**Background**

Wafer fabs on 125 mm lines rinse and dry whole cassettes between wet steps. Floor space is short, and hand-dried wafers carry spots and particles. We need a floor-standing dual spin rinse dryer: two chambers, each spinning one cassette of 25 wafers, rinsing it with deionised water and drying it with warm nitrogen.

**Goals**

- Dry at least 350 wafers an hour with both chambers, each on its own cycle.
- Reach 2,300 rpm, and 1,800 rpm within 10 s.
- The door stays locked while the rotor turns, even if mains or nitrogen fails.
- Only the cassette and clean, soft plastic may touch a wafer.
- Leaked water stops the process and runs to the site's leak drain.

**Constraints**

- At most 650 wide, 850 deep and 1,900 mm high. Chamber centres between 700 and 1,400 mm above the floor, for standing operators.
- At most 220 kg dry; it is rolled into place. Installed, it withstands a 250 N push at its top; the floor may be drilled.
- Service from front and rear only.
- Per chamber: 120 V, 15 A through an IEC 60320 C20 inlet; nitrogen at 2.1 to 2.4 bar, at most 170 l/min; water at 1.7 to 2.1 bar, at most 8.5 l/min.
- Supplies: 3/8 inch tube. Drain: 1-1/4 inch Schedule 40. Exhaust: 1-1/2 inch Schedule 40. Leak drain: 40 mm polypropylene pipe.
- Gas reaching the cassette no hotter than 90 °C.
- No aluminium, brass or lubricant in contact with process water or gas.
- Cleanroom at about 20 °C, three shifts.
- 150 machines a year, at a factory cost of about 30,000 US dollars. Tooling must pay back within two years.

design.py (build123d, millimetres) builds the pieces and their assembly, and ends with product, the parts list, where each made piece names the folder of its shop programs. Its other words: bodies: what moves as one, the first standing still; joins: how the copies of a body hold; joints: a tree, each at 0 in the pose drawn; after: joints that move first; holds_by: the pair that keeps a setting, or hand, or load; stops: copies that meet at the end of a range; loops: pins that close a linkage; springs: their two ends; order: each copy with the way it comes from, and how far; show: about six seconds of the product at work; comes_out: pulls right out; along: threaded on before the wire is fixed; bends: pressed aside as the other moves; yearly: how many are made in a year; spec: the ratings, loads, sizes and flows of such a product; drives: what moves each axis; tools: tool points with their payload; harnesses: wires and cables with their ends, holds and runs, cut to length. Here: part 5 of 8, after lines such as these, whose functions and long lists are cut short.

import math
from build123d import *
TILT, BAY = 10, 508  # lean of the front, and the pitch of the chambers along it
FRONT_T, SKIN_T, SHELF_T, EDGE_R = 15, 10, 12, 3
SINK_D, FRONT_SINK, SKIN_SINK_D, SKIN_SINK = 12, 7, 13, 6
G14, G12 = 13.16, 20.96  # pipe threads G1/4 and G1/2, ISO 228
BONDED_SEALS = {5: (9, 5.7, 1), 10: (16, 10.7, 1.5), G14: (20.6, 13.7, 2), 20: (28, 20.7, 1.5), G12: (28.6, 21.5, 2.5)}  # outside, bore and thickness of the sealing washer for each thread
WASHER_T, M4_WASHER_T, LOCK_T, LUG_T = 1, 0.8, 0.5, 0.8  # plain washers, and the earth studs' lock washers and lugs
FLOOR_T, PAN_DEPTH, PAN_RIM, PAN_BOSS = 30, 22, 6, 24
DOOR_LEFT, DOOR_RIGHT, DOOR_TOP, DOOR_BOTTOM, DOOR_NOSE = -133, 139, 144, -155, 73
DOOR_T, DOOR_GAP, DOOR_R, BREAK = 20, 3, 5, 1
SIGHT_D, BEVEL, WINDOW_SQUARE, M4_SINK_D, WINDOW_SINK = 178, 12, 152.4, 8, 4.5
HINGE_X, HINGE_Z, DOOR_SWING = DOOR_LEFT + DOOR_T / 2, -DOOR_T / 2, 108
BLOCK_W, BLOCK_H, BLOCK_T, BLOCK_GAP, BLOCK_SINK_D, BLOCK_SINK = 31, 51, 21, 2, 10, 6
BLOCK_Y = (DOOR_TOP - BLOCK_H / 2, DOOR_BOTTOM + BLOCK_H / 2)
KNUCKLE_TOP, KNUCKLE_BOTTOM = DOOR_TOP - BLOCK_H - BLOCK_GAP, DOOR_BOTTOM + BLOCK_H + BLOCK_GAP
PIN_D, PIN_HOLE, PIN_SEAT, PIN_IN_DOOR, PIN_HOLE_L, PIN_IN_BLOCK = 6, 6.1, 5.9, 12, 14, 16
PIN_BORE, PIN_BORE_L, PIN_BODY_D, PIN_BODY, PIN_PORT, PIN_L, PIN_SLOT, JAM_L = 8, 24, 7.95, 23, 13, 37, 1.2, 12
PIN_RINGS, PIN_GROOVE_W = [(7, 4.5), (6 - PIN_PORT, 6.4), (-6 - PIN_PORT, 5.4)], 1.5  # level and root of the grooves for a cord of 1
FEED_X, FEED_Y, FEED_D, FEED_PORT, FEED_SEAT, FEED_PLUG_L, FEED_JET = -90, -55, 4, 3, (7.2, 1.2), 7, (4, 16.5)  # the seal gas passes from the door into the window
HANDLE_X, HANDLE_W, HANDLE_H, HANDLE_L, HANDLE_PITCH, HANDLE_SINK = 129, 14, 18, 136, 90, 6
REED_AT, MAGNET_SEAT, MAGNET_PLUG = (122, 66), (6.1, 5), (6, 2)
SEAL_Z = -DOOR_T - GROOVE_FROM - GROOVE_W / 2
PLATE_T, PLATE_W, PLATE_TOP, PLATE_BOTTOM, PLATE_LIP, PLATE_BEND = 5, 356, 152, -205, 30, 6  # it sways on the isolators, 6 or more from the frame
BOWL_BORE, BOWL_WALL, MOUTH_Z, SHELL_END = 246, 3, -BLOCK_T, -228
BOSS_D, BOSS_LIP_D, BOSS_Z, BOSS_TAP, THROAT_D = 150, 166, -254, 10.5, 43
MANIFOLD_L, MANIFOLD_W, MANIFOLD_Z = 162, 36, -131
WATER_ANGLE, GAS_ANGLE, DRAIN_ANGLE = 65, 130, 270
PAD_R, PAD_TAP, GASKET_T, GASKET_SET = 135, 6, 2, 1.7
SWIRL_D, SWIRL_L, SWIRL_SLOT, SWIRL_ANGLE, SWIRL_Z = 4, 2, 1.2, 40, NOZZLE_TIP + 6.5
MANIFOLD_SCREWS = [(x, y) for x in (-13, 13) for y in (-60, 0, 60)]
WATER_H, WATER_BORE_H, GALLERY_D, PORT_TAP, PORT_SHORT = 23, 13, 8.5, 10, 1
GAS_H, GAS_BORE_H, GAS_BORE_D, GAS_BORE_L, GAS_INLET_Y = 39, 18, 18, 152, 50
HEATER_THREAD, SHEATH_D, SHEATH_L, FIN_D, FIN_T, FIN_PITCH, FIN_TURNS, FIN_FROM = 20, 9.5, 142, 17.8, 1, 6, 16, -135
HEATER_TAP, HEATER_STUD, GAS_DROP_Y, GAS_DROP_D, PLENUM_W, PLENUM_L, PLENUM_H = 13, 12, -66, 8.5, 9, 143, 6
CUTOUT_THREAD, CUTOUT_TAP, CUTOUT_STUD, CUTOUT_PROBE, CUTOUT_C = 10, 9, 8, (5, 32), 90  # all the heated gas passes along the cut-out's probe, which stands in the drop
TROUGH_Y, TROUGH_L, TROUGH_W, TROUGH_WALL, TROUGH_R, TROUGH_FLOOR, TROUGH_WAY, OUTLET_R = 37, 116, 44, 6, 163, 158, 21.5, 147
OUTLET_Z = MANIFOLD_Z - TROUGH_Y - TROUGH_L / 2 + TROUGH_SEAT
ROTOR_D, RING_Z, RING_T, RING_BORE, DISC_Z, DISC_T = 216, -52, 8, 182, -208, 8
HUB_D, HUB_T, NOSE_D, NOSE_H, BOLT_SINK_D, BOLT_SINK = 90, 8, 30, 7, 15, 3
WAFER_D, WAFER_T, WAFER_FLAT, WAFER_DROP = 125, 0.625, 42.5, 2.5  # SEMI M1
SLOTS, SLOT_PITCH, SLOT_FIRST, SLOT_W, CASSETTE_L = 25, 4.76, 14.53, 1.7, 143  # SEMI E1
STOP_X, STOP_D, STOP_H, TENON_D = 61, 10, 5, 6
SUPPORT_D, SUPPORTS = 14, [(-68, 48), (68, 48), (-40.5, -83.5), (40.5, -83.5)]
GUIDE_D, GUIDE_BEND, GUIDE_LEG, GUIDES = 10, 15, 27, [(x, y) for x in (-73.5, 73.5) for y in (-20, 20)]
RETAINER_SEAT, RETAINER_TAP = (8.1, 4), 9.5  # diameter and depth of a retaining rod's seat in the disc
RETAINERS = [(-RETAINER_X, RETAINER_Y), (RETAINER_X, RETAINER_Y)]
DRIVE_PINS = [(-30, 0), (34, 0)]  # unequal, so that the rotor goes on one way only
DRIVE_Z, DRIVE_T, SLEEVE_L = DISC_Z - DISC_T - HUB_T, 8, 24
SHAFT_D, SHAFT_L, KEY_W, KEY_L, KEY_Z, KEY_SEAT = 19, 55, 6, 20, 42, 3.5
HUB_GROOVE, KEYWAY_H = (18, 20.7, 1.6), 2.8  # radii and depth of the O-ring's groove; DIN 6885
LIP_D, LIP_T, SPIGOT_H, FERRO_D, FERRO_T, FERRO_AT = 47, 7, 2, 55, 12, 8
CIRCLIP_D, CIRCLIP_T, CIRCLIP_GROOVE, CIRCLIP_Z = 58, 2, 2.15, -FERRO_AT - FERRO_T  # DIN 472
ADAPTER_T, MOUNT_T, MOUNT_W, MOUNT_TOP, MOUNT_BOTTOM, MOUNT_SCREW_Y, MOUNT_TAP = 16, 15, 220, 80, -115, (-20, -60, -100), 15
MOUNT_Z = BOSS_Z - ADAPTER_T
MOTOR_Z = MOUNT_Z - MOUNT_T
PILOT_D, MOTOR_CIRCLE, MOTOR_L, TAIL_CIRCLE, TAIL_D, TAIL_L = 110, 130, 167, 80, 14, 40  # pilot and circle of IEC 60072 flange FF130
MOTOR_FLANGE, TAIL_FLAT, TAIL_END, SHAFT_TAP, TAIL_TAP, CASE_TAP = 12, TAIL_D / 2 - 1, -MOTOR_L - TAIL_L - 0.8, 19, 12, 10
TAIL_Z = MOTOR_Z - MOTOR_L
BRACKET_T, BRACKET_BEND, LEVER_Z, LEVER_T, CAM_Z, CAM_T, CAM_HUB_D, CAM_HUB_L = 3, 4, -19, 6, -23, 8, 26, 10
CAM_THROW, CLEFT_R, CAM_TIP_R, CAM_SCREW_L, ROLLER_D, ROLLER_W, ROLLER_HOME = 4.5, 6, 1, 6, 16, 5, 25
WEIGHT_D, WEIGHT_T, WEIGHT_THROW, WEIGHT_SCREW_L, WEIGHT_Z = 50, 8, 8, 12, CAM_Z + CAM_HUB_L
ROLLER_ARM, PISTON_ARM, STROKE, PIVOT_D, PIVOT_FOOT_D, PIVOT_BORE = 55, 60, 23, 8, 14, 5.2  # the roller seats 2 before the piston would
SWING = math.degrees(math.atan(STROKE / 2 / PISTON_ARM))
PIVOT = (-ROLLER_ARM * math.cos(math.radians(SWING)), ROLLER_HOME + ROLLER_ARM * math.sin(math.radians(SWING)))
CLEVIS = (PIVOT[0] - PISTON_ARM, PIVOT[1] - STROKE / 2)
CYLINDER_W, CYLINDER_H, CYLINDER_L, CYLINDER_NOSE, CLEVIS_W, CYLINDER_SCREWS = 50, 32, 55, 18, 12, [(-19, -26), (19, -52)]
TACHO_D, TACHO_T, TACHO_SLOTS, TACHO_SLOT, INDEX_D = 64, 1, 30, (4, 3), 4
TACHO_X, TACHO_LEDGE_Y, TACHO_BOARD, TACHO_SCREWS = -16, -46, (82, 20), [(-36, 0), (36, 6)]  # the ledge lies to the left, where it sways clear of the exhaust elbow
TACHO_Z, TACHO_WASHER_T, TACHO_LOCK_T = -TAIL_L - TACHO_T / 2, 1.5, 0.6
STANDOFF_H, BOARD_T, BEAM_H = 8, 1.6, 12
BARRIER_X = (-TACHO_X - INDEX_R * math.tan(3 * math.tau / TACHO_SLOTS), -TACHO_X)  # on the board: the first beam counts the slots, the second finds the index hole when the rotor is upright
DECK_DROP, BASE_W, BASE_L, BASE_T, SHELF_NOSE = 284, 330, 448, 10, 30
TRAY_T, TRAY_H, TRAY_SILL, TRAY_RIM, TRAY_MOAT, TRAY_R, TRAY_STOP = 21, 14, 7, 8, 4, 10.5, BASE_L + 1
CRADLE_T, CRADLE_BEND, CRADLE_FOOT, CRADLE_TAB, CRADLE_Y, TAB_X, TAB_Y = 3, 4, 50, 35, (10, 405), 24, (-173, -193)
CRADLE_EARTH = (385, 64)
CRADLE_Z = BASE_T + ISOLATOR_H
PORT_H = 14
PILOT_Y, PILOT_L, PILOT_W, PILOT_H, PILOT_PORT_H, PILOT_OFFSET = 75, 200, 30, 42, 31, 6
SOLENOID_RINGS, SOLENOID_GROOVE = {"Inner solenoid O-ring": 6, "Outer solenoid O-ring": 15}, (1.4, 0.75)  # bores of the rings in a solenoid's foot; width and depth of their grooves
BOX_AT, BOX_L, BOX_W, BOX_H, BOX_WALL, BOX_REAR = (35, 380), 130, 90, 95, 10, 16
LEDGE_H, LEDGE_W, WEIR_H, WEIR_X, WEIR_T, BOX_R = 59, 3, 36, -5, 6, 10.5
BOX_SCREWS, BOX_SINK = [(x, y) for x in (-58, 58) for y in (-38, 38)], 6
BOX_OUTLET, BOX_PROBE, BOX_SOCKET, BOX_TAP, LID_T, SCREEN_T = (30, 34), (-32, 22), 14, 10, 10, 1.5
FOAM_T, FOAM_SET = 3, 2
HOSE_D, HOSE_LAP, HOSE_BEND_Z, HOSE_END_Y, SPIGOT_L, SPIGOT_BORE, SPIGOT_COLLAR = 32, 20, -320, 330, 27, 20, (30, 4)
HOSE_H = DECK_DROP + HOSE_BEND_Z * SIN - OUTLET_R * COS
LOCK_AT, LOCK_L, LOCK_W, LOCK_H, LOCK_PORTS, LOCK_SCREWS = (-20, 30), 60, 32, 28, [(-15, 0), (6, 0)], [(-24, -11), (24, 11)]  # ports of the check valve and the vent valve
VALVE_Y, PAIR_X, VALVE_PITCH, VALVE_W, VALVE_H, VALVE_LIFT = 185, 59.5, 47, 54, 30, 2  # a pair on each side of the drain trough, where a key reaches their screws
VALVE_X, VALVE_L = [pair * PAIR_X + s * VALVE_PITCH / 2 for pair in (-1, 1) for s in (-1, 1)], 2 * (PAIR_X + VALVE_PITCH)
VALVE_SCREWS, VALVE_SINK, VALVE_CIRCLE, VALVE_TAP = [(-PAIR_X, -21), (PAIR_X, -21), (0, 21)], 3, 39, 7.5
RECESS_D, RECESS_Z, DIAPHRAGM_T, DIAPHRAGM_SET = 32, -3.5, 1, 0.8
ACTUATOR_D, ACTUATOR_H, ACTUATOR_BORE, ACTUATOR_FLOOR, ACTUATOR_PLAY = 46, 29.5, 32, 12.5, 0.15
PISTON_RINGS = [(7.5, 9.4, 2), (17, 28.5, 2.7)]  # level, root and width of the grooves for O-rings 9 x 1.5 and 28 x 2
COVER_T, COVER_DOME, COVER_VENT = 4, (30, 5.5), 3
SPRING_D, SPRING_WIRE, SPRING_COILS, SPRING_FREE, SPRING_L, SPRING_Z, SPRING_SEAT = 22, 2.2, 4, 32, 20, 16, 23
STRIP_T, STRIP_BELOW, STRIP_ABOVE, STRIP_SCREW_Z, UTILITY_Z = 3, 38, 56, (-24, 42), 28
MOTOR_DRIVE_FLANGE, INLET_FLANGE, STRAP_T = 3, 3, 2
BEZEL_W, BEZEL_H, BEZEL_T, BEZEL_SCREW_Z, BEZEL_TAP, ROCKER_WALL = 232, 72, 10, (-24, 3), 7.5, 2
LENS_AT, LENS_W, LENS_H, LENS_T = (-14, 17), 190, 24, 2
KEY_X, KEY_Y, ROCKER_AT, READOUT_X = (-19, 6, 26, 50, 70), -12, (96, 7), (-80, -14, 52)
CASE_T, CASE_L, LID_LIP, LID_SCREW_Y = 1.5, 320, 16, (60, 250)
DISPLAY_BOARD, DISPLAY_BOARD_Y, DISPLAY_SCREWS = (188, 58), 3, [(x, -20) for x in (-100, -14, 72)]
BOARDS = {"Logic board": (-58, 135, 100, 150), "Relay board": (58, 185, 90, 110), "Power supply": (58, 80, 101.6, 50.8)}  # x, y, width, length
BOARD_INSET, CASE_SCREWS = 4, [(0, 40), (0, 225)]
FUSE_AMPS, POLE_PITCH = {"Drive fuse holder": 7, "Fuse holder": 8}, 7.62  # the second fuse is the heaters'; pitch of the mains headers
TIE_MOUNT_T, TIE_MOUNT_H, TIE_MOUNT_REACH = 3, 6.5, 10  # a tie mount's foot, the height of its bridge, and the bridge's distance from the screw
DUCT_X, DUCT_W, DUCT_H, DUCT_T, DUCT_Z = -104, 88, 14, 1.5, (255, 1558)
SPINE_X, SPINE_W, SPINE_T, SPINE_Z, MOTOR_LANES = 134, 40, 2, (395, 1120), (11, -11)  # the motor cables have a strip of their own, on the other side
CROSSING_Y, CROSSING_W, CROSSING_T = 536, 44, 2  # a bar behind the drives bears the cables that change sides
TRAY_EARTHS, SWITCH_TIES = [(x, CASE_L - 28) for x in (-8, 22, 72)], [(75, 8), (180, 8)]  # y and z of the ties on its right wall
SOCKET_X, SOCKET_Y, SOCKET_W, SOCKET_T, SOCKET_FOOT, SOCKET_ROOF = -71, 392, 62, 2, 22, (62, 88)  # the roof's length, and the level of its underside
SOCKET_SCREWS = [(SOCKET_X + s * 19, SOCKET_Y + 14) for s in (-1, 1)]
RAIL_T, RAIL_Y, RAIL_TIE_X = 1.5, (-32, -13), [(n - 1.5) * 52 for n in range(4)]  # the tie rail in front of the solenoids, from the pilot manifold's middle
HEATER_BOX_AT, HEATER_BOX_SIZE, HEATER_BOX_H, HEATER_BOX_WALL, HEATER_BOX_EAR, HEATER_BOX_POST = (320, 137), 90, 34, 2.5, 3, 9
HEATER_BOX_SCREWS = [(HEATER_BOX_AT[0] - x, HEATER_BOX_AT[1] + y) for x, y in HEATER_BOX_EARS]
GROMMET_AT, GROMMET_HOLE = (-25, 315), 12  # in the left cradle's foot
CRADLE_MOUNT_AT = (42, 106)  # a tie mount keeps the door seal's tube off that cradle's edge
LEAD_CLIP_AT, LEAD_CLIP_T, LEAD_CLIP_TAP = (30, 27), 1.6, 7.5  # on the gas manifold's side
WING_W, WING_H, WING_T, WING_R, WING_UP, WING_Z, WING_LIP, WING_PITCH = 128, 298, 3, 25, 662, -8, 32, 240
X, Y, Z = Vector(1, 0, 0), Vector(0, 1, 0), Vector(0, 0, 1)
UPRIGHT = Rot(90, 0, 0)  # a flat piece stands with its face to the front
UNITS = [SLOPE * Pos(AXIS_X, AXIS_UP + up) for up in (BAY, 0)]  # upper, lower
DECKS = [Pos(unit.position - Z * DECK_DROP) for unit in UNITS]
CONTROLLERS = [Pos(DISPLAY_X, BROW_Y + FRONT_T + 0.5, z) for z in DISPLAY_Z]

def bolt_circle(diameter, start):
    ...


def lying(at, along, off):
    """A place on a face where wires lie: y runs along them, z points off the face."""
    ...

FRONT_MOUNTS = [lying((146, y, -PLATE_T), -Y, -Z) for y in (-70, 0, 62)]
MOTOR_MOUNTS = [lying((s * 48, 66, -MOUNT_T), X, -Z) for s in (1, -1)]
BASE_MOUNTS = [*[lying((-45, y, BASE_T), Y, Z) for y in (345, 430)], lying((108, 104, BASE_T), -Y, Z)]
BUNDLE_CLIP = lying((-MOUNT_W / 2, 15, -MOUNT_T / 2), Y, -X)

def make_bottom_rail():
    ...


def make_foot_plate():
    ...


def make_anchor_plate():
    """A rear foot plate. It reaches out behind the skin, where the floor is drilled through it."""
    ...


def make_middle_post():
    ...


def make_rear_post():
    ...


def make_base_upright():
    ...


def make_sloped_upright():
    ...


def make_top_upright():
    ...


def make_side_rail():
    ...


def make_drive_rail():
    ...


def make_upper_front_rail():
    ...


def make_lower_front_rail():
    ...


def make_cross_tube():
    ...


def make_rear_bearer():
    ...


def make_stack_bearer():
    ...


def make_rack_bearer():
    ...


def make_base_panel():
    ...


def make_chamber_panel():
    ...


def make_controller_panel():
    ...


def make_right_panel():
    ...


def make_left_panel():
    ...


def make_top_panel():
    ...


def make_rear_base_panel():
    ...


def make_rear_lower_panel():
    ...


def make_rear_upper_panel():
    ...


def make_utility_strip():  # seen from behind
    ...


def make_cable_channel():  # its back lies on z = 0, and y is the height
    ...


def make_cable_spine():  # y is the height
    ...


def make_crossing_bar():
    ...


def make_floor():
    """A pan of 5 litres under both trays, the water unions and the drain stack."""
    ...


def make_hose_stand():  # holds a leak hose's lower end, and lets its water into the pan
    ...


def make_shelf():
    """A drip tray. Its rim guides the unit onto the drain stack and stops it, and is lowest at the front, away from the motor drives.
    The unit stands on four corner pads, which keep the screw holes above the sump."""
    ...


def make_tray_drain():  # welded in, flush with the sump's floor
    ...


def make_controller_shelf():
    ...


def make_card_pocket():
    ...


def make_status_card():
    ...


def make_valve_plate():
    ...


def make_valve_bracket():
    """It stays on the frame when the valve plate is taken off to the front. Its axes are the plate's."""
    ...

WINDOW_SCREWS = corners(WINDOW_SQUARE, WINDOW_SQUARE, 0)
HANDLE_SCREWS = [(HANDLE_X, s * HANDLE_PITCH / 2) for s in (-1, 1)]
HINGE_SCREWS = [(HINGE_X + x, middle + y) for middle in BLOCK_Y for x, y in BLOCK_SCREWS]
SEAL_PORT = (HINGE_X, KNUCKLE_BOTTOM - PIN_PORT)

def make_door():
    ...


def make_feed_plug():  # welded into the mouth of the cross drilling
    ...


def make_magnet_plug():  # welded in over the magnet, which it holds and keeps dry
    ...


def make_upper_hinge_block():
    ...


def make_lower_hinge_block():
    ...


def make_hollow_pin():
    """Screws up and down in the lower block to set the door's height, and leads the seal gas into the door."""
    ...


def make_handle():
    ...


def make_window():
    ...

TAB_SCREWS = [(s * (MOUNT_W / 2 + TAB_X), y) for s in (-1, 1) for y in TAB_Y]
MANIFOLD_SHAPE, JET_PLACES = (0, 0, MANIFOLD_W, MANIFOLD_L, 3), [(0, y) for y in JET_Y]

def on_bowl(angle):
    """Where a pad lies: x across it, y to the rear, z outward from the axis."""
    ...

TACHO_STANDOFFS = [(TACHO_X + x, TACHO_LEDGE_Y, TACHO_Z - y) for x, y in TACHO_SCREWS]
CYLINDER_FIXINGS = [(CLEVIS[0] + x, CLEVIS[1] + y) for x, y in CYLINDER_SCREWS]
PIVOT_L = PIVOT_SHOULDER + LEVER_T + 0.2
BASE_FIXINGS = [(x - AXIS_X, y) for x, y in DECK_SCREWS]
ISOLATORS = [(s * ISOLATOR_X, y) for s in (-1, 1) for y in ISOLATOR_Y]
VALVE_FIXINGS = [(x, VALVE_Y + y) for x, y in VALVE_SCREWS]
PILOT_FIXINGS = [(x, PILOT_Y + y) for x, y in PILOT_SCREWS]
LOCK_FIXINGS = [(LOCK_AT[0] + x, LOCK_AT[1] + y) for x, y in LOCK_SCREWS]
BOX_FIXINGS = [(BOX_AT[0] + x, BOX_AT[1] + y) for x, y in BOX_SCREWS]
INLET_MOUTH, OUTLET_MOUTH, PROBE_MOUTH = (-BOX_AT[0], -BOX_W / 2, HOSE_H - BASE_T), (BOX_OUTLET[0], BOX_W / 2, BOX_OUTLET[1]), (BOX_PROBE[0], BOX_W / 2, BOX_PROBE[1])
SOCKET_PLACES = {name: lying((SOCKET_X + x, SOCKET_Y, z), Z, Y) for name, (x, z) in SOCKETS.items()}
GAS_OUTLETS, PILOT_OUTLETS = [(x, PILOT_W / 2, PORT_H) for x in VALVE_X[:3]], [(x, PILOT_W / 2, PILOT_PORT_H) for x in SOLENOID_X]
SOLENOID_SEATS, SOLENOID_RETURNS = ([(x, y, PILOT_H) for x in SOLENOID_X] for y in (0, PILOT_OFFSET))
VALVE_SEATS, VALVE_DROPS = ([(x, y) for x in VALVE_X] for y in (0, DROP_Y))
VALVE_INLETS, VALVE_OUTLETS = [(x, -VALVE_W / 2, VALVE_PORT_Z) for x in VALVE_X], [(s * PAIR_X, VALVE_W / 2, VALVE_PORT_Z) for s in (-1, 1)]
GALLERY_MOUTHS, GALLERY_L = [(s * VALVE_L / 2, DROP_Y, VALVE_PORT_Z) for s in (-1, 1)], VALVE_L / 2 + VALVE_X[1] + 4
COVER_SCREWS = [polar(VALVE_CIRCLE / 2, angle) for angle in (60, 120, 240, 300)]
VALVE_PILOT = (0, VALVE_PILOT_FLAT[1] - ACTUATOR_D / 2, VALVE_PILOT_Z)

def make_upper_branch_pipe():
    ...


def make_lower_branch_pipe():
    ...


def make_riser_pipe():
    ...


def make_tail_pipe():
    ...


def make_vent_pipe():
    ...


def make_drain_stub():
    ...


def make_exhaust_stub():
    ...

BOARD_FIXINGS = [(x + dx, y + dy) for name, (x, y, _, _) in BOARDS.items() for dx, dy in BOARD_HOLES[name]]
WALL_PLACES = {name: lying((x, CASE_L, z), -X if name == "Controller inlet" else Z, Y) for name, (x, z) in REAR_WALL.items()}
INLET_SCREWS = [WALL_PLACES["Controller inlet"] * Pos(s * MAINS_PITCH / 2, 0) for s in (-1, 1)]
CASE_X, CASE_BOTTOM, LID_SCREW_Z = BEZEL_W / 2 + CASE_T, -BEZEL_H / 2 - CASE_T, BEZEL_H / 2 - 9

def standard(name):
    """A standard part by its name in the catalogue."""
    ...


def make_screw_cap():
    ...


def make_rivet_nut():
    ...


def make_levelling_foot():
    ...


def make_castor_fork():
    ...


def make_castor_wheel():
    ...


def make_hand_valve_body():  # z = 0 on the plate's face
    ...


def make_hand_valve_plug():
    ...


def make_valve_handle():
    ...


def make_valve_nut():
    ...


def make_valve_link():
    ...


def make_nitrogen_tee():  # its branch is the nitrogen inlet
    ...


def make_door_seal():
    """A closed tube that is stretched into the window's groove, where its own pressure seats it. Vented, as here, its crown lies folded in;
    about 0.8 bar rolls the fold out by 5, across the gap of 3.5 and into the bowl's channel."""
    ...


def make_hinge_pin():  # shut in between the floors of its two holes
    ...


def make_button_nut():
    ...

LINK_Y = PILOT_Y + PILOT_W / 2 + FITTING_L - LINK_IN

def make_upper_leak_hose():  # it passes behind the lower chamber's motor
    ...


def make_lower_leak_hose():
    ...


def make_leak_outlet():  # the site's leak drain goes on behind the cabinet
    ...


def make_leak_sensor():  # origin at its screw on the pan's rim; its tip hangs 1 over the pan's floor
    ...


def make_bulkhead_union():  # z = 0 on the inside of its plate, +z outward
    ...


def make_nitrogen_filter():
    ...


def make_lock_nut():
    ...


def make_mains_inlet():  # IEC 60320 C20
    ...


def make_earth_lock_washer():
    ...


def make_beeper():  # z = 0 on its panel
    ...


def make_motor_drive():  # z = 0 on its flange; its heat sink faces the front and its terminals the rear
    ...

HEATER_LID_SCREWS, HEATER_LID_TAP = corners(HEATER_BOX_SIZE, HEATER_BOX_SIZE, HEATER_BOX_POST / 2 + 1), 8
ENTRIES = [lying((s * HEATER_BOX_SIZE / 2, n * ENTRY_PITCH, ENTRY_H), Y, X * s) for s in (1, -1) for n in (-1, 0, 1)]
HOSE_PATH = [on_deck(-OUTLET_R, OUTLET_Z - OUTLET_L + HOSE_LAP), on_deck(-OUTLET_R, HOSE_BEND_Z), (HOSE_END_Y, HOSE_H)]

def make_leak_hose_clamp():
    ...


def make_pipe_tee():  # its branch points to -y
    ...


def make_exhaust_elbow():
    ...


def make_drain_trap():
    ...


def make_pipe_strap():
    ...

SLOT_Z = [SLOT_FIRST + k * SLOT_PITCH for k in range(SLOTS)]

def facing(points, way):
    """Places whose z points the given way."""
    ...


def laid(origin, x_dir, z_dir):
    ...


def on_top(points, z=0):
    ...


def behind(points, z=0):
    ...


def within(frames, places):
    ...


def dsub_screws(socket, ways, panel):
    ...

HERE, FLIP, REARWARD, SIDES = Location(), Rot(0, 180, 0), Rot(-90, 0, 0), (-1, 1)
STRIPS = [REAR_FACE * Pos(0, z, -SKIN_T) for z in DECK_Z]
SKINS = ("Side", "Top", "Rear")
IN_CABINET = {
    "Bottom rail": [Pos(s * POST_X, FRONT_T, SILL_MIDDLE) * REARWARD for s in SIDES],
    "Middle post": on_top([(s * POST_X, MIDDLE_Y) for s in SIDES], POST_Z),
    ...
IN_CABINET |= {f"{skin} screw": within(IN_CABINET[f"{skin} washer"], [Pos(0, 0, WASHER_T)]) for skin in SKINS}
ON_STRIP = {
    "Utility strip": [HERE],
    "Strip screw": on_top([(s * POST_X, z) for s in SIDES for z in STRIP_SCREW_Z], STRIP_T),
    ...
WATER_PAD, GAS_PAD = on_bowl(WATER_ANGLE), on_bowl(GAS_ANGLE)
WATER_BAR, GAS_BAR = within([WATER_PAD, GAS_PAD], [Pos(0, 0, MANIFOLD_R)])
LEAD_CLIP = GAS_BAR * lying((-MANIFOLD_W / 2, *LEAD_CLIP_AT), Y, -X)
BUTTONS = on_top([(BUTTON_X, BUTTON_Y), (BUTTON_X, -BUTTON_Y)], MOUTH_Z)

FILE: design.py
LOWER_PIN = Pos(HINGE_X, KNUCKLE_BOTTOM, HINGE_Z) * REARWARD
ROD_Z = DISC_Z - DISC_T
CASSETTE = Pos(0, -WAFER_DROP, DISC_Z + STOP_H)
TAIL = Pos(0, 0, TAIL_Z)
LEVER = TAIL * Pos(*PIVOT, LEVER_Z) * Rot(0, 0, SWING)
PISTON = TAIL * Pos(*CLEVIS, LEVER_Z)
TACHO = TAIL * Pos(TACHO_X, TACHO_LEDGE_Y + STANDOFF_H, TACHO_Z) * REARWARD

IN_UNIT = {
    "Door": [HERE],
    "Window": [Pos(0, 0, -DOOR_T)],
    "Window screw": on_top(WINDOW_SCREWS, -WINDOW_SINK),
    "Door seal": [Pos(0, 0, SEAL_Z)],
    "Feed O-ring": [Pos(FEED_X, FEED_Y, FEED_SEAT[1] / 2 - DOOR_T)],
    "Feed plug": facing([(DOOR_LEFT + 0.25, FEED_Y, HINGE_Z)], X),
    "Door magnet": [Pos(*REED_AT, MAGNET_PLUG[1] - DOOR_T)],
    "Magnet plug": [Pos(*REED_AT, -DOOR_T)],
    "Handle": [Pos(HANDLE_X, 0)],
    "Handle screw": behind(HANDLE_SCREWS, HANDLE_SINK - DOOR_T),
    "Upper hinge block": [Pos(HINGE_X, BLOCK_Y[0])],
    "Lower hinge block": [Pos(HINGE_X, BLOCK_Y[1])],
    "Hinge screw": on_top(HINGE_SCREWS, -BLOCK_SINK),
    "Hinge pin": [Pos(HINGE_X, KNUCKLE_TOP - PIN_IN_DOOR, HINGE_Z) * REARWARD],
    "Hinge washer": [Pos(HINGE_X, KNUCKLE_TOP, HINGE_Z) * REARWARD],  # keeps the door down on its hollow pin
    "Hollow pin": [LOWER_PIN],
    "Pin O-ring": [LOWER_PIN * Pos(0, 0, PIN_RINGS[0][0])],
    "Block O-ring": [LOWER_PIN * Pos(0, 0, PIN_RINGS[1][0])],
    "Tail O-ring": [LOWER_PIN * Pos(0, 0, PIN_RINGS[2][0])],
    "Pin jam screw": [LOWER_PIN * Pos(0, 0, -PIN_L - JAM_L) * FLIP],
    "Seal barb": behind([SEAL_PORT], MOUTH_Z),
    "Front plate": [Pos(0, 0, MOUTH_Z)],
    "Button body": BUTTONS,
    "Stop button": BUTTONS[:1],
    "Start button": BUTTONS[1:],
    "Button nut": within(BUTTONS, behind([(0, 0)], -PLATE_T)),
    "Door switch": [Pos(*REED_AT, MOUTH_Z)],
    "Front tie mount": within([Pos(0, 0, MOUTH_Z)], FRONT_MOUNTS),
    "Front tie screw": within(within([Pos(0, 0, MOUTH_Z)], FRONT_MOUNTS), [Pos(0, 0, TIE_MOUNT_T)]),
    "Bowl shell": [HERE],
    "Bowl back": [Pos(0, 0, SHELL_END)],
    "Bowl boss": [Pos(0, 0, BOSS_Z)],
    "Water pad": [WATER_PAD],
    "Gas pad": [GAS_PAD],
    "Drain trough": [on_bowl(DRAIN_ANGLE)],
    "Drain tube": behind([(0, -OUTLET_R)], OUTLET_Z),
    "Blanket heater": [Pos(0, 0, MANIFOLD_Z)],
    "Manifold gasket": within([WATER_PAD, GAS_PAD], [Pos(0, 0, PAD_R + (GASKET_SET - GASKET_T) / 2)]),
    "Water manifold": [WATER_BAR],
    "Manifold washer": within([WATER_BAR], on_top(MANIFOLD_SCREWS, WATER_H)),
    "Water manifold screw": within([WATER_BAR], on_top(MANIFOLD_SCREWS, WATER_H + M4_WASHER_T)),
    "Nozzle": within([WATER_BAR], on_top(JET_PLACES)),
    "Swirl core": within([WATER_BAR], on_top(JET_PLACES, SWIRL_Z + SWIRL_L / 2)),
    "Water fitting": [WATER_BAR * Pos(0, MANIFOLD_L / 2, WATER_BORE_H) * REARWARD],
    "Manifold plug": [WATER_BAR * Pos(0, -MANIFOLD_L / 2, WATER_BORE_H) * UPRIGHT],
    "Gas manifold": [GAS_BAR],
    "Gas manifold screw": within([GAS_BAR], on_top(MANIFOLD_SCREWS, GAS_H)),
    "Cartridge heater": [GAS_BAR * Pos(0, MANIFOLD_L / 2, GAS_BORE_H) * REARWARD],
    "Heater cutout": [GAS_BAR * Pos(0, GAS_DROP_Y, GAS_H)],
    "Elbow fitting": [GAS_BAR * Pos(0, GAS_INLET_Y, GAS_H)],
    "Lead clip": [LEAD_CLIP],
    "Lead clip screw": [LEAD_CLIP * Pos(0, 0, LEAD_CLIP_T)],
    "Rotor ring": [Pos(0, 0, RING_Z)],
    "Rotor disc": [Pos(0, 0, DISC_Z)],
    "Support rod": on_top(SUPPORTS, ROD_Z),
    "Guide rod": [Pos(x, y, ROD_Z) * Rot(0, 0, math.degrees(math.atan2(y, x))) for x, y in GUIDES],
    "Retaining rod": on_top(RETAINERS, DISC_Z - RETAINER_SEAT[1]),
    "Rod screw": behind(RETAINERS, ROD_Z),
    "Rod sleeve": on_top(RETAINERS, DISC_Z),
    "Cassette stop": on_top([(s * STOP_X, 0) for s in SIDES], DISC_Z),
    "Bolt seal": [Pos(0, 0, DISC_Z - BOLT_SINK)],
    "Rotor bolt": [Pos(0, 0, DISC_Z - BOLT_SINK + WASHER_T)],
    "Drive plate": [Pos(0, 0, DRIVE_Z)],
    "Drive pin": on_top(DRIVE_PINS, DRIVE_Z - DRIVE_T),
    "Hub O-ring": [Pos(0, 0, DRIVE_Z - HUB_GROOVE[2] / 2)],
    "Shaft spacer": behind([(0, 0)], DRIVE_Z - DRIVE_T - SLEEVE_L),
    "Shaft key": [Pos(0, SHAFT_D / 2 - KEY_SEAT, MOTOR_Z + KEY_Z)],
    "Bowl seal": [Pos(0, 0, BOSS_Z + LIP_T + SPIGOT_H)],
    "Seal adapter": [Pos(0, 0, BOSS_Z)],
    "Fluid seal": behind([(0, 0)], BOSS_Z - FERRO_AT),
    "Seal circlip": behind([(0, 0)], BOSS_Z + CIRCLIP_Z),
    "Motor mount": [Pos(0, 0, MOUNT_Z)],
    "Bundle clip": [Pos(0, 0, MOUNT_Z) * BUNDLE_CLIP],
    "Bundle clip screw": [Pos(0, 0, MOUNT_Z) * BUNDLE_CLIP * Pos(0, 0, LEAD_CLIP_T)],
    "Rear tie mount": within([Pos(0, 0, MOUNT_Z)], MOTOR_MOUNTS),
    "Rear tie screw": within(within([Pos(0, 0, MOUNT_Z)], MOTOR_MOUNTS), [Pos(0, 0, TIE_MOUNT_T)]),
    "Bowl screw": behind(bolt_circle(MOTOR_CIRCLE, 0), MOTOR_Z),
    "Motor case": [Pos(0, 0, MOTOR_Z)],
    "Motor shaft": [Pos(0, 0, MOTOR_Z)],
    "Motor screw": behind(bolt_circle(MOTOR_CIRCLE, 45), MOTOR_Z - MOTOR_FLANGE),
    "Cradle screw": [at for s in SIDES for at in facing([(s * (MOUNT_W / 2 + CRADLE_T), y, MOUNT_Z - MOUNT_T / 2) for y in MOUNT_SCREW_Y], X * s)],
    "Tab screw": on_top(TAB_SCREWS, MOUTH_Z),
    "Tab nut": behind(TAB_SCREWS, MOUTH_Z - PLATE_T - CRADLE_T),
    "Positioner bracket": [TAIL],
    "Bracket screw": behind(bolt_circle(TAIL_CIRCLE, 45), TAIL_Z - BRACKET_T),
    "Counterweight": [TAIL * Pos(0, WEIGHT_THROW, WEIGHT_Z)],
    "Weight screw": facing([(TAIL_FLAT + WEIGHT_SCREW_L, 0, TAIL_Z + WEIGHT_Z + WEIGHT_T / 2)], X),
    "Cam": [TAIL * Pos(0, 0, CAM_Z)],
    "Cam screw": facing([(TAIL_FLAT + CAM_SCREW_L, 0, TAIL_Z + CAM_Z + CAM_HUB_L / 2)], X),
    "Lever": [LEVER],
    "Pivot post": behind([PIVOT], TAIL_Z - BRACKET_T),
    "Pivot washer": behind([PIVOT], TAIL_Z - BRACKET_T - PIVOT_L),
    "Pivot screw": behind([PIVOT], TAIL_Z - BRACKET_T - PIVOT_L - WASHER_T),
    "Pivot nut": on_top([PIVOT], TAIL_Z),
    "Roller washer": within([LEVER], behind([(ROLLER_ARM, 0)], -LEVER_T / 2)),
    "Follower roller": within([LEVER], behind([(ROLLER_ARM, 0)], -LEVER_T / 2 - WASHER_T)),
    "Roller screw": within([LEVER], behind([(ROLLER_ARM, 0)], -LEVER_T / 2 - WASHER_T - ROLLER_W)),
    "Cylinder body": [PISTON],
    "Cylinder rod": [PISTON],
    "Clevis pin": [PISTON * Pos(0, 0, -CLEVIS_W / 2)],
    "Cylinder screw": behind(CYLINDER_FIXINGS, TAIL_Z - BRACKET_T - CYLINDER_H),
    "Cylinder nut": on_top(CYLINDER_FIXINGS, TAIL_Z),
    "Tachometer disc": [Pos(0, 0, TAIL_Z - TAIL_L - TACHO_T)],

    "Disc washer": behind([(0, 0)], TAIL_Z - TAIL_L - TACHO_T),
    "Disc lock washer": behind([(0, 0)], TAIL_Z - TAIL_L - TACHO_T - TACHO_WASHER_T),
    "Disc screw": behind([(0, 0)], TAIL_Z - TAIL_L - TACHO_T - TACHO_WASHER_T - TACHO_LOCK_T),
    "Tachometer standoff": within([TAIL], facing(TACHO_STANDOFFS, Y)),
    "Tachometer board": [TACHO],
    "Light barrier": [TACHO * Pos(x, 0, BOARD_T) for x in BARRIER_X],
    "Tachometer screw": within([TACHO], on_top(TACHO_SCREWS, BOARD_T)),
}

PILOT, BOX, LOCK = Pos(0, PILOT_Y, BASE_T), Pos(*BOX_AT, BASE_T), Pos(*LOCK_AT, BASE_T)
VALVE_BLOCK = Pos(0, VALVE_Y, BASE_T + VALVE_H)
VALVES = within([VALVE_BLOCK], on_top(VALVE_SEATS))
CRADLE_MOUNT = lying((-MOUNT_W / 2, *CRADLE_MOUNT_AT), Z, X)
CRADLE_STUD, HEATER_BOX = (laid((-MOUNT_W / 2 - CRADLE_T, *at), -Y, -X) for at in (CRADLE_EARTH, HEATER_BOX_AT))
HEATER_ENTRIES = within([HEATER_BOX], ENTRIES)

ON_DECK = {
    "Unit base": [HERE],
    "Base screw": on_top(BASE_FIXINGS, BASE_T),
    "Isolator": on_top(ISOLATORS, BASE_T),
    "Isolator screw": on_top(ISOLATORS, CRADLE_Z + CRADLE_T),
    "Right cradle": [Pos(MOUNT_W / 2, 0)],
    "Left cradle": [Pos(-MOUNT_W / 2, 0)],
    "Cradle earth stud": [CRADLE_STUD * Pos(0, 0, -CRADLE_T)],
    "Cradle lock washer": [CRADLE_STUD],
    "Cradle earth nut": [CRADLE_STUD * Pos(0, 0, LOCK_T + LUG_T)],
    "Cradle tie mount": [CRADLE_MOUNT],
    "Cradle tie screw": [CRADLE_MOUNT * Pos(0, 0, TIE_MOUNT_T)],
    "Cradle tie nut": facing([(-MOUNT_W / 2 - CRADLE_T, *CRADLE_MOUNT_AT)], -X),
    "Pilot manifold": [PILOT],
    "Tie rail": [PILOT * Pos(0, 0, PILOT_H)],
    "Pilot manifold screw": on_top(PILOT_FIXINGS, BASE_T + PILOT_H + RAIL_T),
    "Solenoid valve": [PILOT * Pos(at) for at in SOLENOID_SEATS],
    **{ring: [PILOT * Pos(at) * Pos(0, 0, SOLENOID_GROOVE[1] / 2) for at in SOLENOID_SEATS] for ring in SOLENOID_RINGS},
    "Pilot barb": [PILOT * Pos(at) * REARWARD for at in PILOT_OUTLETS],
    "Gas inlet fitting": [PILOT * laid((-PILOT_L / 2, 0, PORT_H), Y, -X)],
    "Gas outlet fitting": [PILOT * Pos(GAS_OUTLETS[0]) * REARWARD],
    "Purge orifice": [PILOT * Pos(GAS_OUTLETS[1]) * REARWARD],
    "Manifold orifice": [PILOT * Pos(GAS_OUTLETS[2]) * REARWARD],
    "Supply pressure switch": [PILOT * laid((PILOT_L / 2, 0, PORT_H), Y, X)],
    "Valve block": [VALVE_BLOCK],
    "Valve block screw": on_top(VALVE_FIXINGS, BASE_T + VALVE_H - VALVE_SINK),
    "Valve diaphragm": within(VALVES, [Pos(0, 0, RECESS_Z + (DIAPHRAGM_SET - DIAPHRAGM_T) / 2)]),
    "Valve poppet": VALVES,
    "Valve piston": VALVES,
    "Stem O-ring": within(VALVES, [Pos(0, 0, PISTON_RINGS[0][0])]),
    "Piston O-ring": within(VALVES, [Pos(0, 0, PISTON_RINGS[1][0])]),
    "Valve cylinder": VALVES,
    "Valve barb": within(VALVES, [Pos(VALVE_PILOT) * UPRIGHT]),
    "Valve spring": within(VALVES, [Pos(0, 0, SPRING_Z)]),
    "Valve cover": VALVES,
    "Valve cover screw": within(VALVES, on_top(COVER_SCREWS, ACTUATOR_H + COVER_T)),
    "Valve inlet fitting": [VALVE_BLOCK * Pos(at) * UPRIGHT for at in VALVE_INLETS[:2]],
    "Purge check valve": [VALVE_BLOCK * Pos(VALVE_INLETS[2]) * UPRIGHT],
    "Water inlet elbow": [VALVE_BLOCK * laid(VALVE_INLETS[3], -Z, -Y)],
    "Gas link": facing([(x, LINK_Y, BASE_T + PORT_H) for x in VALVE_X[:2]], Y),
    "Purge link": facing([(VALVE_X[2], LINK_Y, BASE_T + PORT_H)], Y),
    "Lock block": [LOCK],
    "Lock block screw": on_top(LOCK_FIXINGS, BASE_T + LOCK_H),
    "Seal check valve": [LOCK * Pos(*LOCK_PORTS[0], LOCK_H)],
    "Vent solenoid": [LOCK * Pos(*LOCK_PORTS[1], LOCK_H)],
    "Lock barb": [LOCK * laid((-LOCK_L / 2, 0, PORT_H), Y, -X)],
    "Seal pressure switch": [LOCK * laid((LOCK_L / 2, 0, PORT_H), Y, X)],
    "Valve outlet fitting": [VALVE_BLOCK * Pos(at) * REARWARD for at in VALVE_OUTLETS],
    "Heater pressure switch": [VALVE_BLOCK * laid(GALLERY_MOUTHS[0], Y, -X)],
    "Gallery plug": [VALVE_BLOCK * laid(GALLERY_MOUTHS[1], Y, X)],
    "Socket bracket": [HERE],
    "Socket bracket screw": on_top(SOCKET_SCREWS, BASE_T + SOCKET_T),
    **{name: [place] for name, place in SOCKET_PLACES.items()},
    "Unit socket screw": dsub_screws(SOCKET_PLACES["Unit socket"], 25, SOCKET_T),
    "Socket nut": within([SOCKET_PLACES["Leak socket"], SOCKET_PLACES["Beeper socket"]], behind([(0, 0)], -SOCKET_T)),
    "Base tie mount": BASE_MOUNTS,
    "Base tie screw": within(BASE_MOUNTS, [Pos(0, 0, TIE_MOUNT_T)]),
    "Heater box": [HEATER_BOX],
    "Heater box screw": facing([(-MOUNT_W / 2 - CRADLE_T - HEATER_BOX_EAR, *at) for at in HEATER_BOX_SCREWS], -X),
    "Heater box nut": facing([(-MOUNT_W / 2, *at) for at in HEATER_BOX_SCREWS], X),
    "Heater box lid": [HEATER_BOX * Pos(0, 0, HEATER_BOX_H)],
    "Heater lid screw": within([HEATER_BOX], on_top(HEATER_LID_SCREWS, HEATER_BOX_H + HEATER_BOX_WALL)),
    "Cable gland": HEATER_ENTRIES[:4],
    "Earth gland": HEATER_ENTRIES[4:5],
    "Gland nut": within(HEATER_ENTRIES[:5], behind([(0, 0)], -HEATER_BOX_WALL)),
    "Heater inlet": HEATER_ENTRIES[5:],
    "Heater inlet nut": within(HEATER_ENTRIES[5:], behind([(0, 0)], -HEATER_BOX_WALL)),
    "Cable grommet": [Pos(GROMMET_AT[0] - MOUNT_W / 2, GROMMET_AT[1], CRADLE_Z)],
    "Drain box": [BOX],
    "Drain box screw": behind(BOX_FIXINGS, BOX_SINK),
    "Drain screen": [BOX * Pos(0, 0, LEDGE_H)],
    "Lid gasket": [BOX * Pos(0, 0, BOX_H + (FOAM_SET - FOAM_T) / 2)],
    "Drain lid": [BOX * Pos(0, 0, BOX_H + FOAM_SET)],
    "Drain lid screw": within([BOX], on_top(BOX_SCREWS, BOX_H + FOAM_SET + LID_T)),
    "Hose spigot": [Pos(0, BOX_AT[1] - BOX_W / 2, HOSE_H) * UPRIGHT],
    "Resistivity probe": [BOX * Pos(PROBE_MOUTH) * REARWARD],
    "Drain grommet": [BOX * Pos(OUTLET_MOUTH) * REARWARD],
    "Drain hose": [HERE],
    "Hose clamp": [Pos(0, *HOSE_PATH[0]) * Rot(90 - TILT, 0, 0) * Pos(0, 0, -HOSE_LAP / 2), Pos(0, HOSE_END_Y - HOSE_LAP / 2, HOSE_H) * UPRIGHT],
}

BOARD_Z = CASE_BOTTOM + STANDOFF_H

IN_CONTROLLER = {
    "Controller tray": [HERE],
    "Controller lid": [HERE],
    "Controller lid screw": [at for s in SIDES for at in facing([(s * (CASE_X + CASE_T), y, LID_SCREW_Z) for y in LID_SCREW_Y], X * s)],
    "Lid nut": [at for s in SIDES for at in facing([(s * BEZEL_W / 2, y, LID_SCREW_Z) for y in LID_SCREW_Y], X * -s)],
    "Tray earth stud": on_top(TRAY_EARTHS, CASE_BOTTOM),
    "Tray lock washer": on_top(TRAY_EARTHS, CASE_BOTTOM + CASE_T),
    "Tray earth nut": on_top(TRAY_EARTHS, CASE_BOTTOM + CASE_T + LOCK_T + LUG_T),
    "Tray nut": on_top(CASE_SCREWS, CASE_BOTTOM + CASE_T),
    "Tray screw": behind(CASE_SCREWS, CASE_BOTTOM - SHELF_T + WINDOW_SINK),
    "Bezel": [UPRIGHT],
    "Bezel screw": [at for s in SIDES for at in facing([(s * CASE_X, BEZEL_T / 2, z) for z in BEZEL_SCREW_Z], X * s)],
    "Display lens": [UPRIGHT * Pos(*LENS_AT, -LENS_T)],
    "Keypad": [UPRIGHT],
    "Power switch": [UPRIGHT * Pos(*ROCKER_AT) * Rot(0, 0, 90)],
    "Display board": [UPRIGHT * Pos(LENS_AT[0], DISPLAY_BOARD_Y, -BEZEL_T - BOARD_T)],
    "Readout": within([UPRIGHT], on_top([(x, LENS_AT[1]) for x in READOUT_X], -BEZEL_T)),
    "Display screw": within([UPRIGHT], behind(DISPLAY_SCREWS, -BEZEL_T - BOARD_T)),
    "Board standoff": on_top(BOARD_FIXINGS, CASE_BOTTOM),
    "Board screw": on_top(BOARD_FIXINGS, BOARD_Z + BOARD_T),
    **{name: [place] for name, place in WALL_PLACES.items()},
    "Rear socket screw": dsub_screws(WALL_PLACES["Chamber socket"], 25, CASE_T) + dsub_screws(WALL_PLACES["Drive control socket"], 9, CASE_T),
    "Controller inlet screw": within(INLET_SCREWS, [Pos(0, 0, INLET_FLANGE)]),
    "Controller inlet nut": within(INLET_SCREWS, behind([(0, 0)], -CASE_T)),
    "Outlet nut": within([WALL_PLACES["Heater outlet"], WALL_PLACES["Drive outlet"]], behind([(0, 0)], -CASE_T)),
    "Fuse nut": within([WALL_PLACES[name] for name in FUSE_AMPS], behind([(0, 0)], -CASE_T)),
} | {name: [Pos(x, y, BOARD_Z)] for name, (x, y, _, _) in BOARDS.items()}

PLACES = IN_CABINET | {name: within(frames, places) for frames, table in ((STRIPS, ON_STRIP), (UNITS, IN_UNIT), (DECKS, ON_DECK), (CONTROLLERS, IN_CONTROLLER)) for name, places in table.items()}
# These parallel threads have no seal of their own: each piece stands on a bonded sealing washer
SEALED = {**dict.fromkeys(("Seal barb", "Pilot barb", "Valve barb", "Lock barb", "Seal check valve", "Vent solenoid", "Base screw"), 5),
          **dict.fromkeys(("Supply pressure switch", "Seal pressure switch", "Heater pressure switch"), G14),
          "Cartridge heater": HEATER_THREAD, "Heater cutout": CUTOUT_THREAD, "Resistivity probe": G12}
PLACES |= {f"{name} washer": PLACES[name] for name in SEALED} | {name: within(PLACES[name], [Pos(0, 0, BONDED_SEALS[size][2])]) for name, size in SEALED.items()}
# What each screw into the frame holds is so thick; under it lies a rivet nut
GRIPS = {"Floor screw": FLOOR_T, "Shelf screw": SHELF_T, "Base screw": BONDED_SEALS[5][2] + BASE_T + TRAY_T, "Motor drive screw": MOTOR_DRIVE_FLANGE, "Channel screw": DUCT_T, "Spine screw": SPINE_T,
         "Crossing screw": CROSSING_T, "Strap screw": STRAP_T, "Strip screw": STRIP_T, "Valve bracket screw": WING_T + SKIN_T, "Front screw": FRONT_T - FRONT_SINK, "Chamber panel screw": FRONT_T - FRONT_SINK,
         **{f"{skin} screw": SKIN_T - SKIN_SINK + WASHER_T for skin in SKINS}}
PLACES["Rivet nut"] = [at * Pos(0, 0, -grip) for screw, grip in GRIPS.items() for at in PLACES[screw]]
PLACES["Cassette"] = [UNITS[0] * CASSETTE]
PLACES["Wafer"] = within(PLACES["Cassette"], [Pos(0, 0, z - SLOT_W / 2) for z in SLOT_Z])


def copies(name, piece=None):
    piece = piece or standard(STANDARD[name])
    return [place * piece for place in PLACES[name]]


STANDARD = {
    "Foot nut": "ISO4035 M12", "Floor screw": "ISO4762 M5x45", "Shelf screw": "ISO4762 M5x25", "Motor drive screw": "ISO4762 M5x16", "Front screw": "ISO4762 M5x20",
    "Chamber panel screw": "ISO4762 M5x20", "Side screw": "ISO4762 M5x16", "Top screw": "ISO4762 M5x16", "Rear screw": "ISO4762 M5x16",
    "Valve bracket screw": "ISO7380 M5x25", "Valve plate screw": "ISO7380 M6x12", "Valve plate nut": "CLINCH M6", "Strap screw": "ISO4762 M5x12", "Strip screw": "ISO7380 M5x16", "Inlet screw": "ISO7045 M3x8", "Earth stud": "STUD M4x12", "Earth nut": "ISO10511 M4",
    "Window screw": "ISO4762 M4x25", "Feed O-ring": "ORING 4x1.5", "Door magnet": "MAGNET 6x3", "Handle screw": "ISO4762 M4x20",
    "Hinge screw": "ISO4762 M5x20", "Pin O-ring": "ORING 4.5x1", "Block O-ring": "ORING 6x1", "Tail O-ring": "ORING 5x1",
    "Pin jam screw": "ISO4026 M6x12", "Hinge washer": "ISO7089 M6", "Water manifold screw": "ISO4762 M4x30", "Manifold washer": "ISO7089 M4", "Weight screw": f"ISO4026 M5x{WEIGHT_SCREW_L}",
    "Gas manifold screw": "ISO4762 M4x45", "Rotor bolt": "ISO4762 M8x35", "Rod screw": "ISO4762 M4x12", "Drive pin": "ISO2338 6x20", "Hub O-ring": "ORING 36.5x2", "Bowl screw": "ISO4762 M6x40",
    "Motor screw": "ISO4762 M8x25", "Cradle screw": "ISO4762 M6x16", "Tab screw": "ISO7380 M6x12", "Bracket screw": "ISO4762 M5x10", "Cam screw": f"ISO4026 M5x{CAM_SCREW_L}",
    "Pivot washer": "ISO7089 M5", "Pivot screw": "ISO4762 M5x35", "Roller washer": "ISO7089 M5", "Roller screw": "ISO4762 M5x12", "Pivot nut": "ISO7040 M5", "Cylinder nut": "ISO10511 M4",
    "Cylinder screw": "ISO4762 M4x45", "Disc screw": "ISO7380 M5x10", "Tachometer standoff": "STANDOFF M3x8", "Tachometer screw": "ISO7045 M3x6",
    "Base screw": "ISO4762 M5x45", "Isolator screw": "ISO4762 M8x12", "Pilot manifold screw": "ISO4762 M4x50", "Valve block screw": "ISO4762 M4x35",
    "Valve cover screw": "ISO4762 M3x40", "Socket bracket screw": "ISO4762 M4x12", "Drain box screw": "ISO4762 M4x12", "Drain lid screw": "ISO4762 M4x20",
    "Controller lid screw": "ISO7045 M3x6", "Tray nut": "CLINCH M4", "Tray screw": "ISO4762 M4x12", "Bezel screw": "ISO7045 M3x8",
    "Display screw": "ISO7045 M3x8", "Board standoff": "STANDOFF M3x8", "Board screw": "ISO7045 M3x6", "Lid nut": "CLINCH M3", "Tray earth stud": "STUD M4x12",
    "Tray earth nut": "ISO10511 M4", "Tab nut": "CLINCH M6", "Cradle earth stud": "STUD M4x12", "Cradle earth nut": "ISO10511 M4",
    "Channel screw": "ISO7380 M5x12", "Spine screw": "ISO7380 M5x12", "Stem O-ring": "ORING 9x1.5", "Piston O-ring": "ORING 28x2",
    "Lock block screw": "ISO4762 M4x35", "Heater box screw": "ISO4762 M4x12", "Heater box nut": "CLINCH M4", "Cradle tie screw": "ISO4762 M4x12", "Cradle tie nut": "CLINCH M4",
    **{f"{skin} washer": "ISO7089 M5" for skin in SKINS},
    "Leak sensor screw": "ISO4762 M4x16", **{ring: f"ORING {bore}x1" for ring, bore in SOLENOID_RINGS.items()},
    "Crossing screw": "ISO7380 M5x12", "Heater lid screw": "ISO7045 M3x8", "Controller inlet screw": "ISO7045 M3x8", "Controller inlet nut": "CLINCH M3",
    "Unit socket screw": "ISO7045 M3x6", "Rear socket screw": "ISO7045 M3x6", **dict.fromkeys(("Front tie screw", "Rear tie screw", "Base tie screw", "Lead clip screw", "Bundle clip screw"), "ISO4762 M4x8"),
}

if __name__ == "__main__":
    assembly = Compound(children=[
        *copies("Bottom rail", make_bottom_rail()),  # Bottom rail
        *copies("Middle post", make_middle_post()),  # Middle post
        *copies("Rear post", make_rear_post()),  # Rear post
        *copies("Base upright", make_base_upright()),  # Base upright
        *copies("Sloped upright", make_sloped_upright()),  # Sloped upright
        *copies("Top upright", make_top_upright()),  # Top upright
        *copies("Side rail", make_side_rail()),  # Side rail
        *copies("Drive rail", make_drive_rail()),  # Drive rail
        *copies("Upper front rail", make_upper_front_rail()),  # Upper front rail
        *copies("Lower front rail", make_lower_front_rail()),  # Lower front rail
        *copies("Cross tube", make_cross_tube()),  # Cross tube
        *copies("Rear bearer", make_rear_bearer()),  # Rear bearer
        *copies("Stack bearer", make_stack_bearer()),  # Stack bearer
        *copies("Rack bearer", make_rack_bearer()),  # Rack bearer
        *copies("Foot plate", make_foot_plate()),  # Foot plate
        *copies("Anchor plate", make_anchor_plate()),  # Anchor plate
        *copies("Rivet nut", make_rivet_nut()),  # Rivet nut
        *copies("Levelling foot", make_levelling_foot()),  # Levelling foot
        *copies("Foot nut"),  # Foot nut
        *copies("Castor fork", make_castor_fork()),  # Castor fork
        *copies("Castor wheel", make_castor_wheel()),  # Castor wheel
        *copies("Floor", make_floor()),  # Floor
        *copies("Floor screw"),  # Floor screw
        *copies("Shelf", make_shelf()),  # Shelf
        *copies("Controller shelf", make_controller_shelf()),  # Controller shelf
        *copies("Shelf screw"),  # Shelf screw
        *copies("Motor drive", make_motor_drive()),  # Motor drive
        *copies("Motor drive screw"),  # Motor drive screw
        *copies("Cable channel", make_cable_channel()),  # Cable channel
        *copies("Channel screw"),  # Channel screw
        *copies("Crossing bar", make_crossing_bar()),  # Crossing bar
        *copies("Crossing screw"),  # Crossing screw
        *copies("Cable spine", make_cable_spine()),  # Cable spine
        *copies("Spine screw"),  # Spine screw
        *copies("Base panel", make_base_panel()),  # Base panel
        *copies("Chamber panel", make_chamber_panel()),  # Chamber panel
        *copies("Controller panel", make_controller_panel()),  # Controller panel
        *copies("Right panel", make_right_panel()),  # Right panel
        *copies("Left panel", make_left_panel()),  # Left panel
        *copies("Top panel", make_top_panel()),  # Top panel
        *copies("Rear base panel", make_rear_base_panel()),  # Rear base panel
        *copies("Rear lower panel", make_rear_lower_panel()),  # Rear lower panel
        *copies("Rear upper panel", make_rear_upper_panel()),  # Rear upper panel
        *copies("Front screw"),  # Front screw
        *copies("Chamber panel screw"),  # Chamber panel screw
        *copies("Screw cap", make_screw_cap()),  # Screw cap
        *copies("Side screw"),  # Side screw
        *copies("Top screw"),  # Top screw
        *copies("Rear screw"),  # Rear screw
        *copies("Side washer"),  # Side washer
        *copies("Top washer"),  # Top washer
        *copies("Rear washer"),  # Rear washer
        *copies("Card pocket", make_card_pocket()),  # Card pocket
        *copies("Status card", make_status_card()),  # Status card
        *copies("Valve plate", make_valve_plate()),  # Valve plate
        *copies("Valve plate screw"),  # Valve plate screw
        *copies("Valve plate nut"),  # Valve plate nut
        *copies("Valve bracket", make_valve_bracket()),  # Valve bracket
        *copies("Valve bracket screw"),  # Valve bracket screw
        *copies("Hand valve body", make_hand_valve_body()),  # Hand valve body
        *copies("Hand valve plug", make_hand_valve_plug()),  # Hand valve plug
        *copies("Valve handle", make_valve_handle()),  # Valve handle
        *copies("Valve nut", make_valve_nut()),  # Valve nut
        *copies("Valve link", make_valve_link()),  # Valve link
        *copies("Nitrogen tee", make_nitrogen_tee()),  # Nitrogen tee
        *copies("Pipe tee", make_pipe_tee()),  # Pipe tee
        *copies("Upper branch pipe", make_upper_branch_pipe()),  # Upper branch pipe

        *copies("Lower branch pipe", make_lower_branch_pipe()),  # Lower branch pipe
        *copies("Tray drain", make_tray_drain()),  # Tray drain
        *copies("Leak outlet", make_leak_outlet()),  # Leak outlet
        *copies("Hose stand", make_hose_stand()),  # Hose stand
        *copies("Upper leak hose", make_upper_leak_hose()),  # Upper leak hose
        *copies("Lower leak hose", make_lower_leak_hose()),  # Lower leak hose
        *copies("Leak hose clamp", make_leak_hose_clamp()),  # Leak hose clamp
        *copies("Stand hose clamp", make_leak_hose_clamp()),  # Stand hose clamp
        *copies("Leak sensor", make_leak_sensor()),  # Leak sensor
        *copies("Leak sensor screw"),  # Leak sensor screw
        *copies("Riser pipe", make_riser_pipe()),  # Riser pipe
        *copies("Tail pipe", make_tail_pipe()),  # Tail pipe
        *copies("Drain trap", make_drain_trap()),  # Drain trap
        *copies("Drain stub", make_drain_stub()),  # Drain stub
        *copies("Vent pipe", make_vent_pipe()),  # Vent pipe
        *copies("Exhaust elbow", make_exhaust_elbow()),  # Exhaust elbow
        *copies("Exhaust stub", make_exhaust_stub()),  # Exhaust stub
        *copies("Pipe strap", make_pipe_strap()),  # Pipe strap
        *copies("Strap screw"),  # Strap screw
        *copies("Utility strip", make_utility_strip()),  # Utility strip
        *copies("Strip screw"),  # Strip screw
        *copies("Nitrogen filter", make_nitrogen_filter()),  # Nitrogen filter
        *copies("Bulkhead union", make_bulkhead_union()),  # Bulkhead union
        *copies("Bulkhead nut", make_lock_nut()),  # Bulkhead nut
        *copies("Mains inlet", make_mains_inlet()),  # Mains inlet
        *copies("Inlet screw"),  # Inlet screw
        *copies("Earth stud"),  # Earth stud
        *copies("Earth lock washer", make_earth_lock_washer()),  # Earth lock washer
        *copies("Earth nut"),  # Earth nut
        *copies("Beeper", make_beeper()),  # Beeper
        *copies("Beeper nut", make_button_nut()),  # Beeper nut
        *copies("Door", make_door()),  # Door
        *copies("Window", make_window()),  # Window
        *copies("Window screw"),  # Window screw
        *copies("Door seal", make_door_seal()),  # Door seal
        *copies("Feed O-ring"),  # Feed O-ring
        *copies("Feed plug", make_feed_plug()),  # Feed plug
        *copies("Door magnet"),  # Door magnet
        *copies("Magnet plug", make_magnet_plug()),  # Magnet plug
        *copies("Handle", make_handle()),  # Handle
        *copies("Handle screw"),  # Handle screw
        *copies("Upper hinge block", make_upper_hinge_block()),  # Upper hinge block
        *copies("Lower hinge block", make_lower_hinge_block()),  # Lower hinge block
        *copies("Hinge screw"),  # Hinge screw
        *copies("Hinge pin", make_hinge_pin()),  # Hinge pin
        *copies("Hinge washer"),  # Hinge washer
        *copies("Hollow pin", make_hollow_pin()),  # Hollow pin
        *copies("Pin O-ring"),  # Pin O-ring
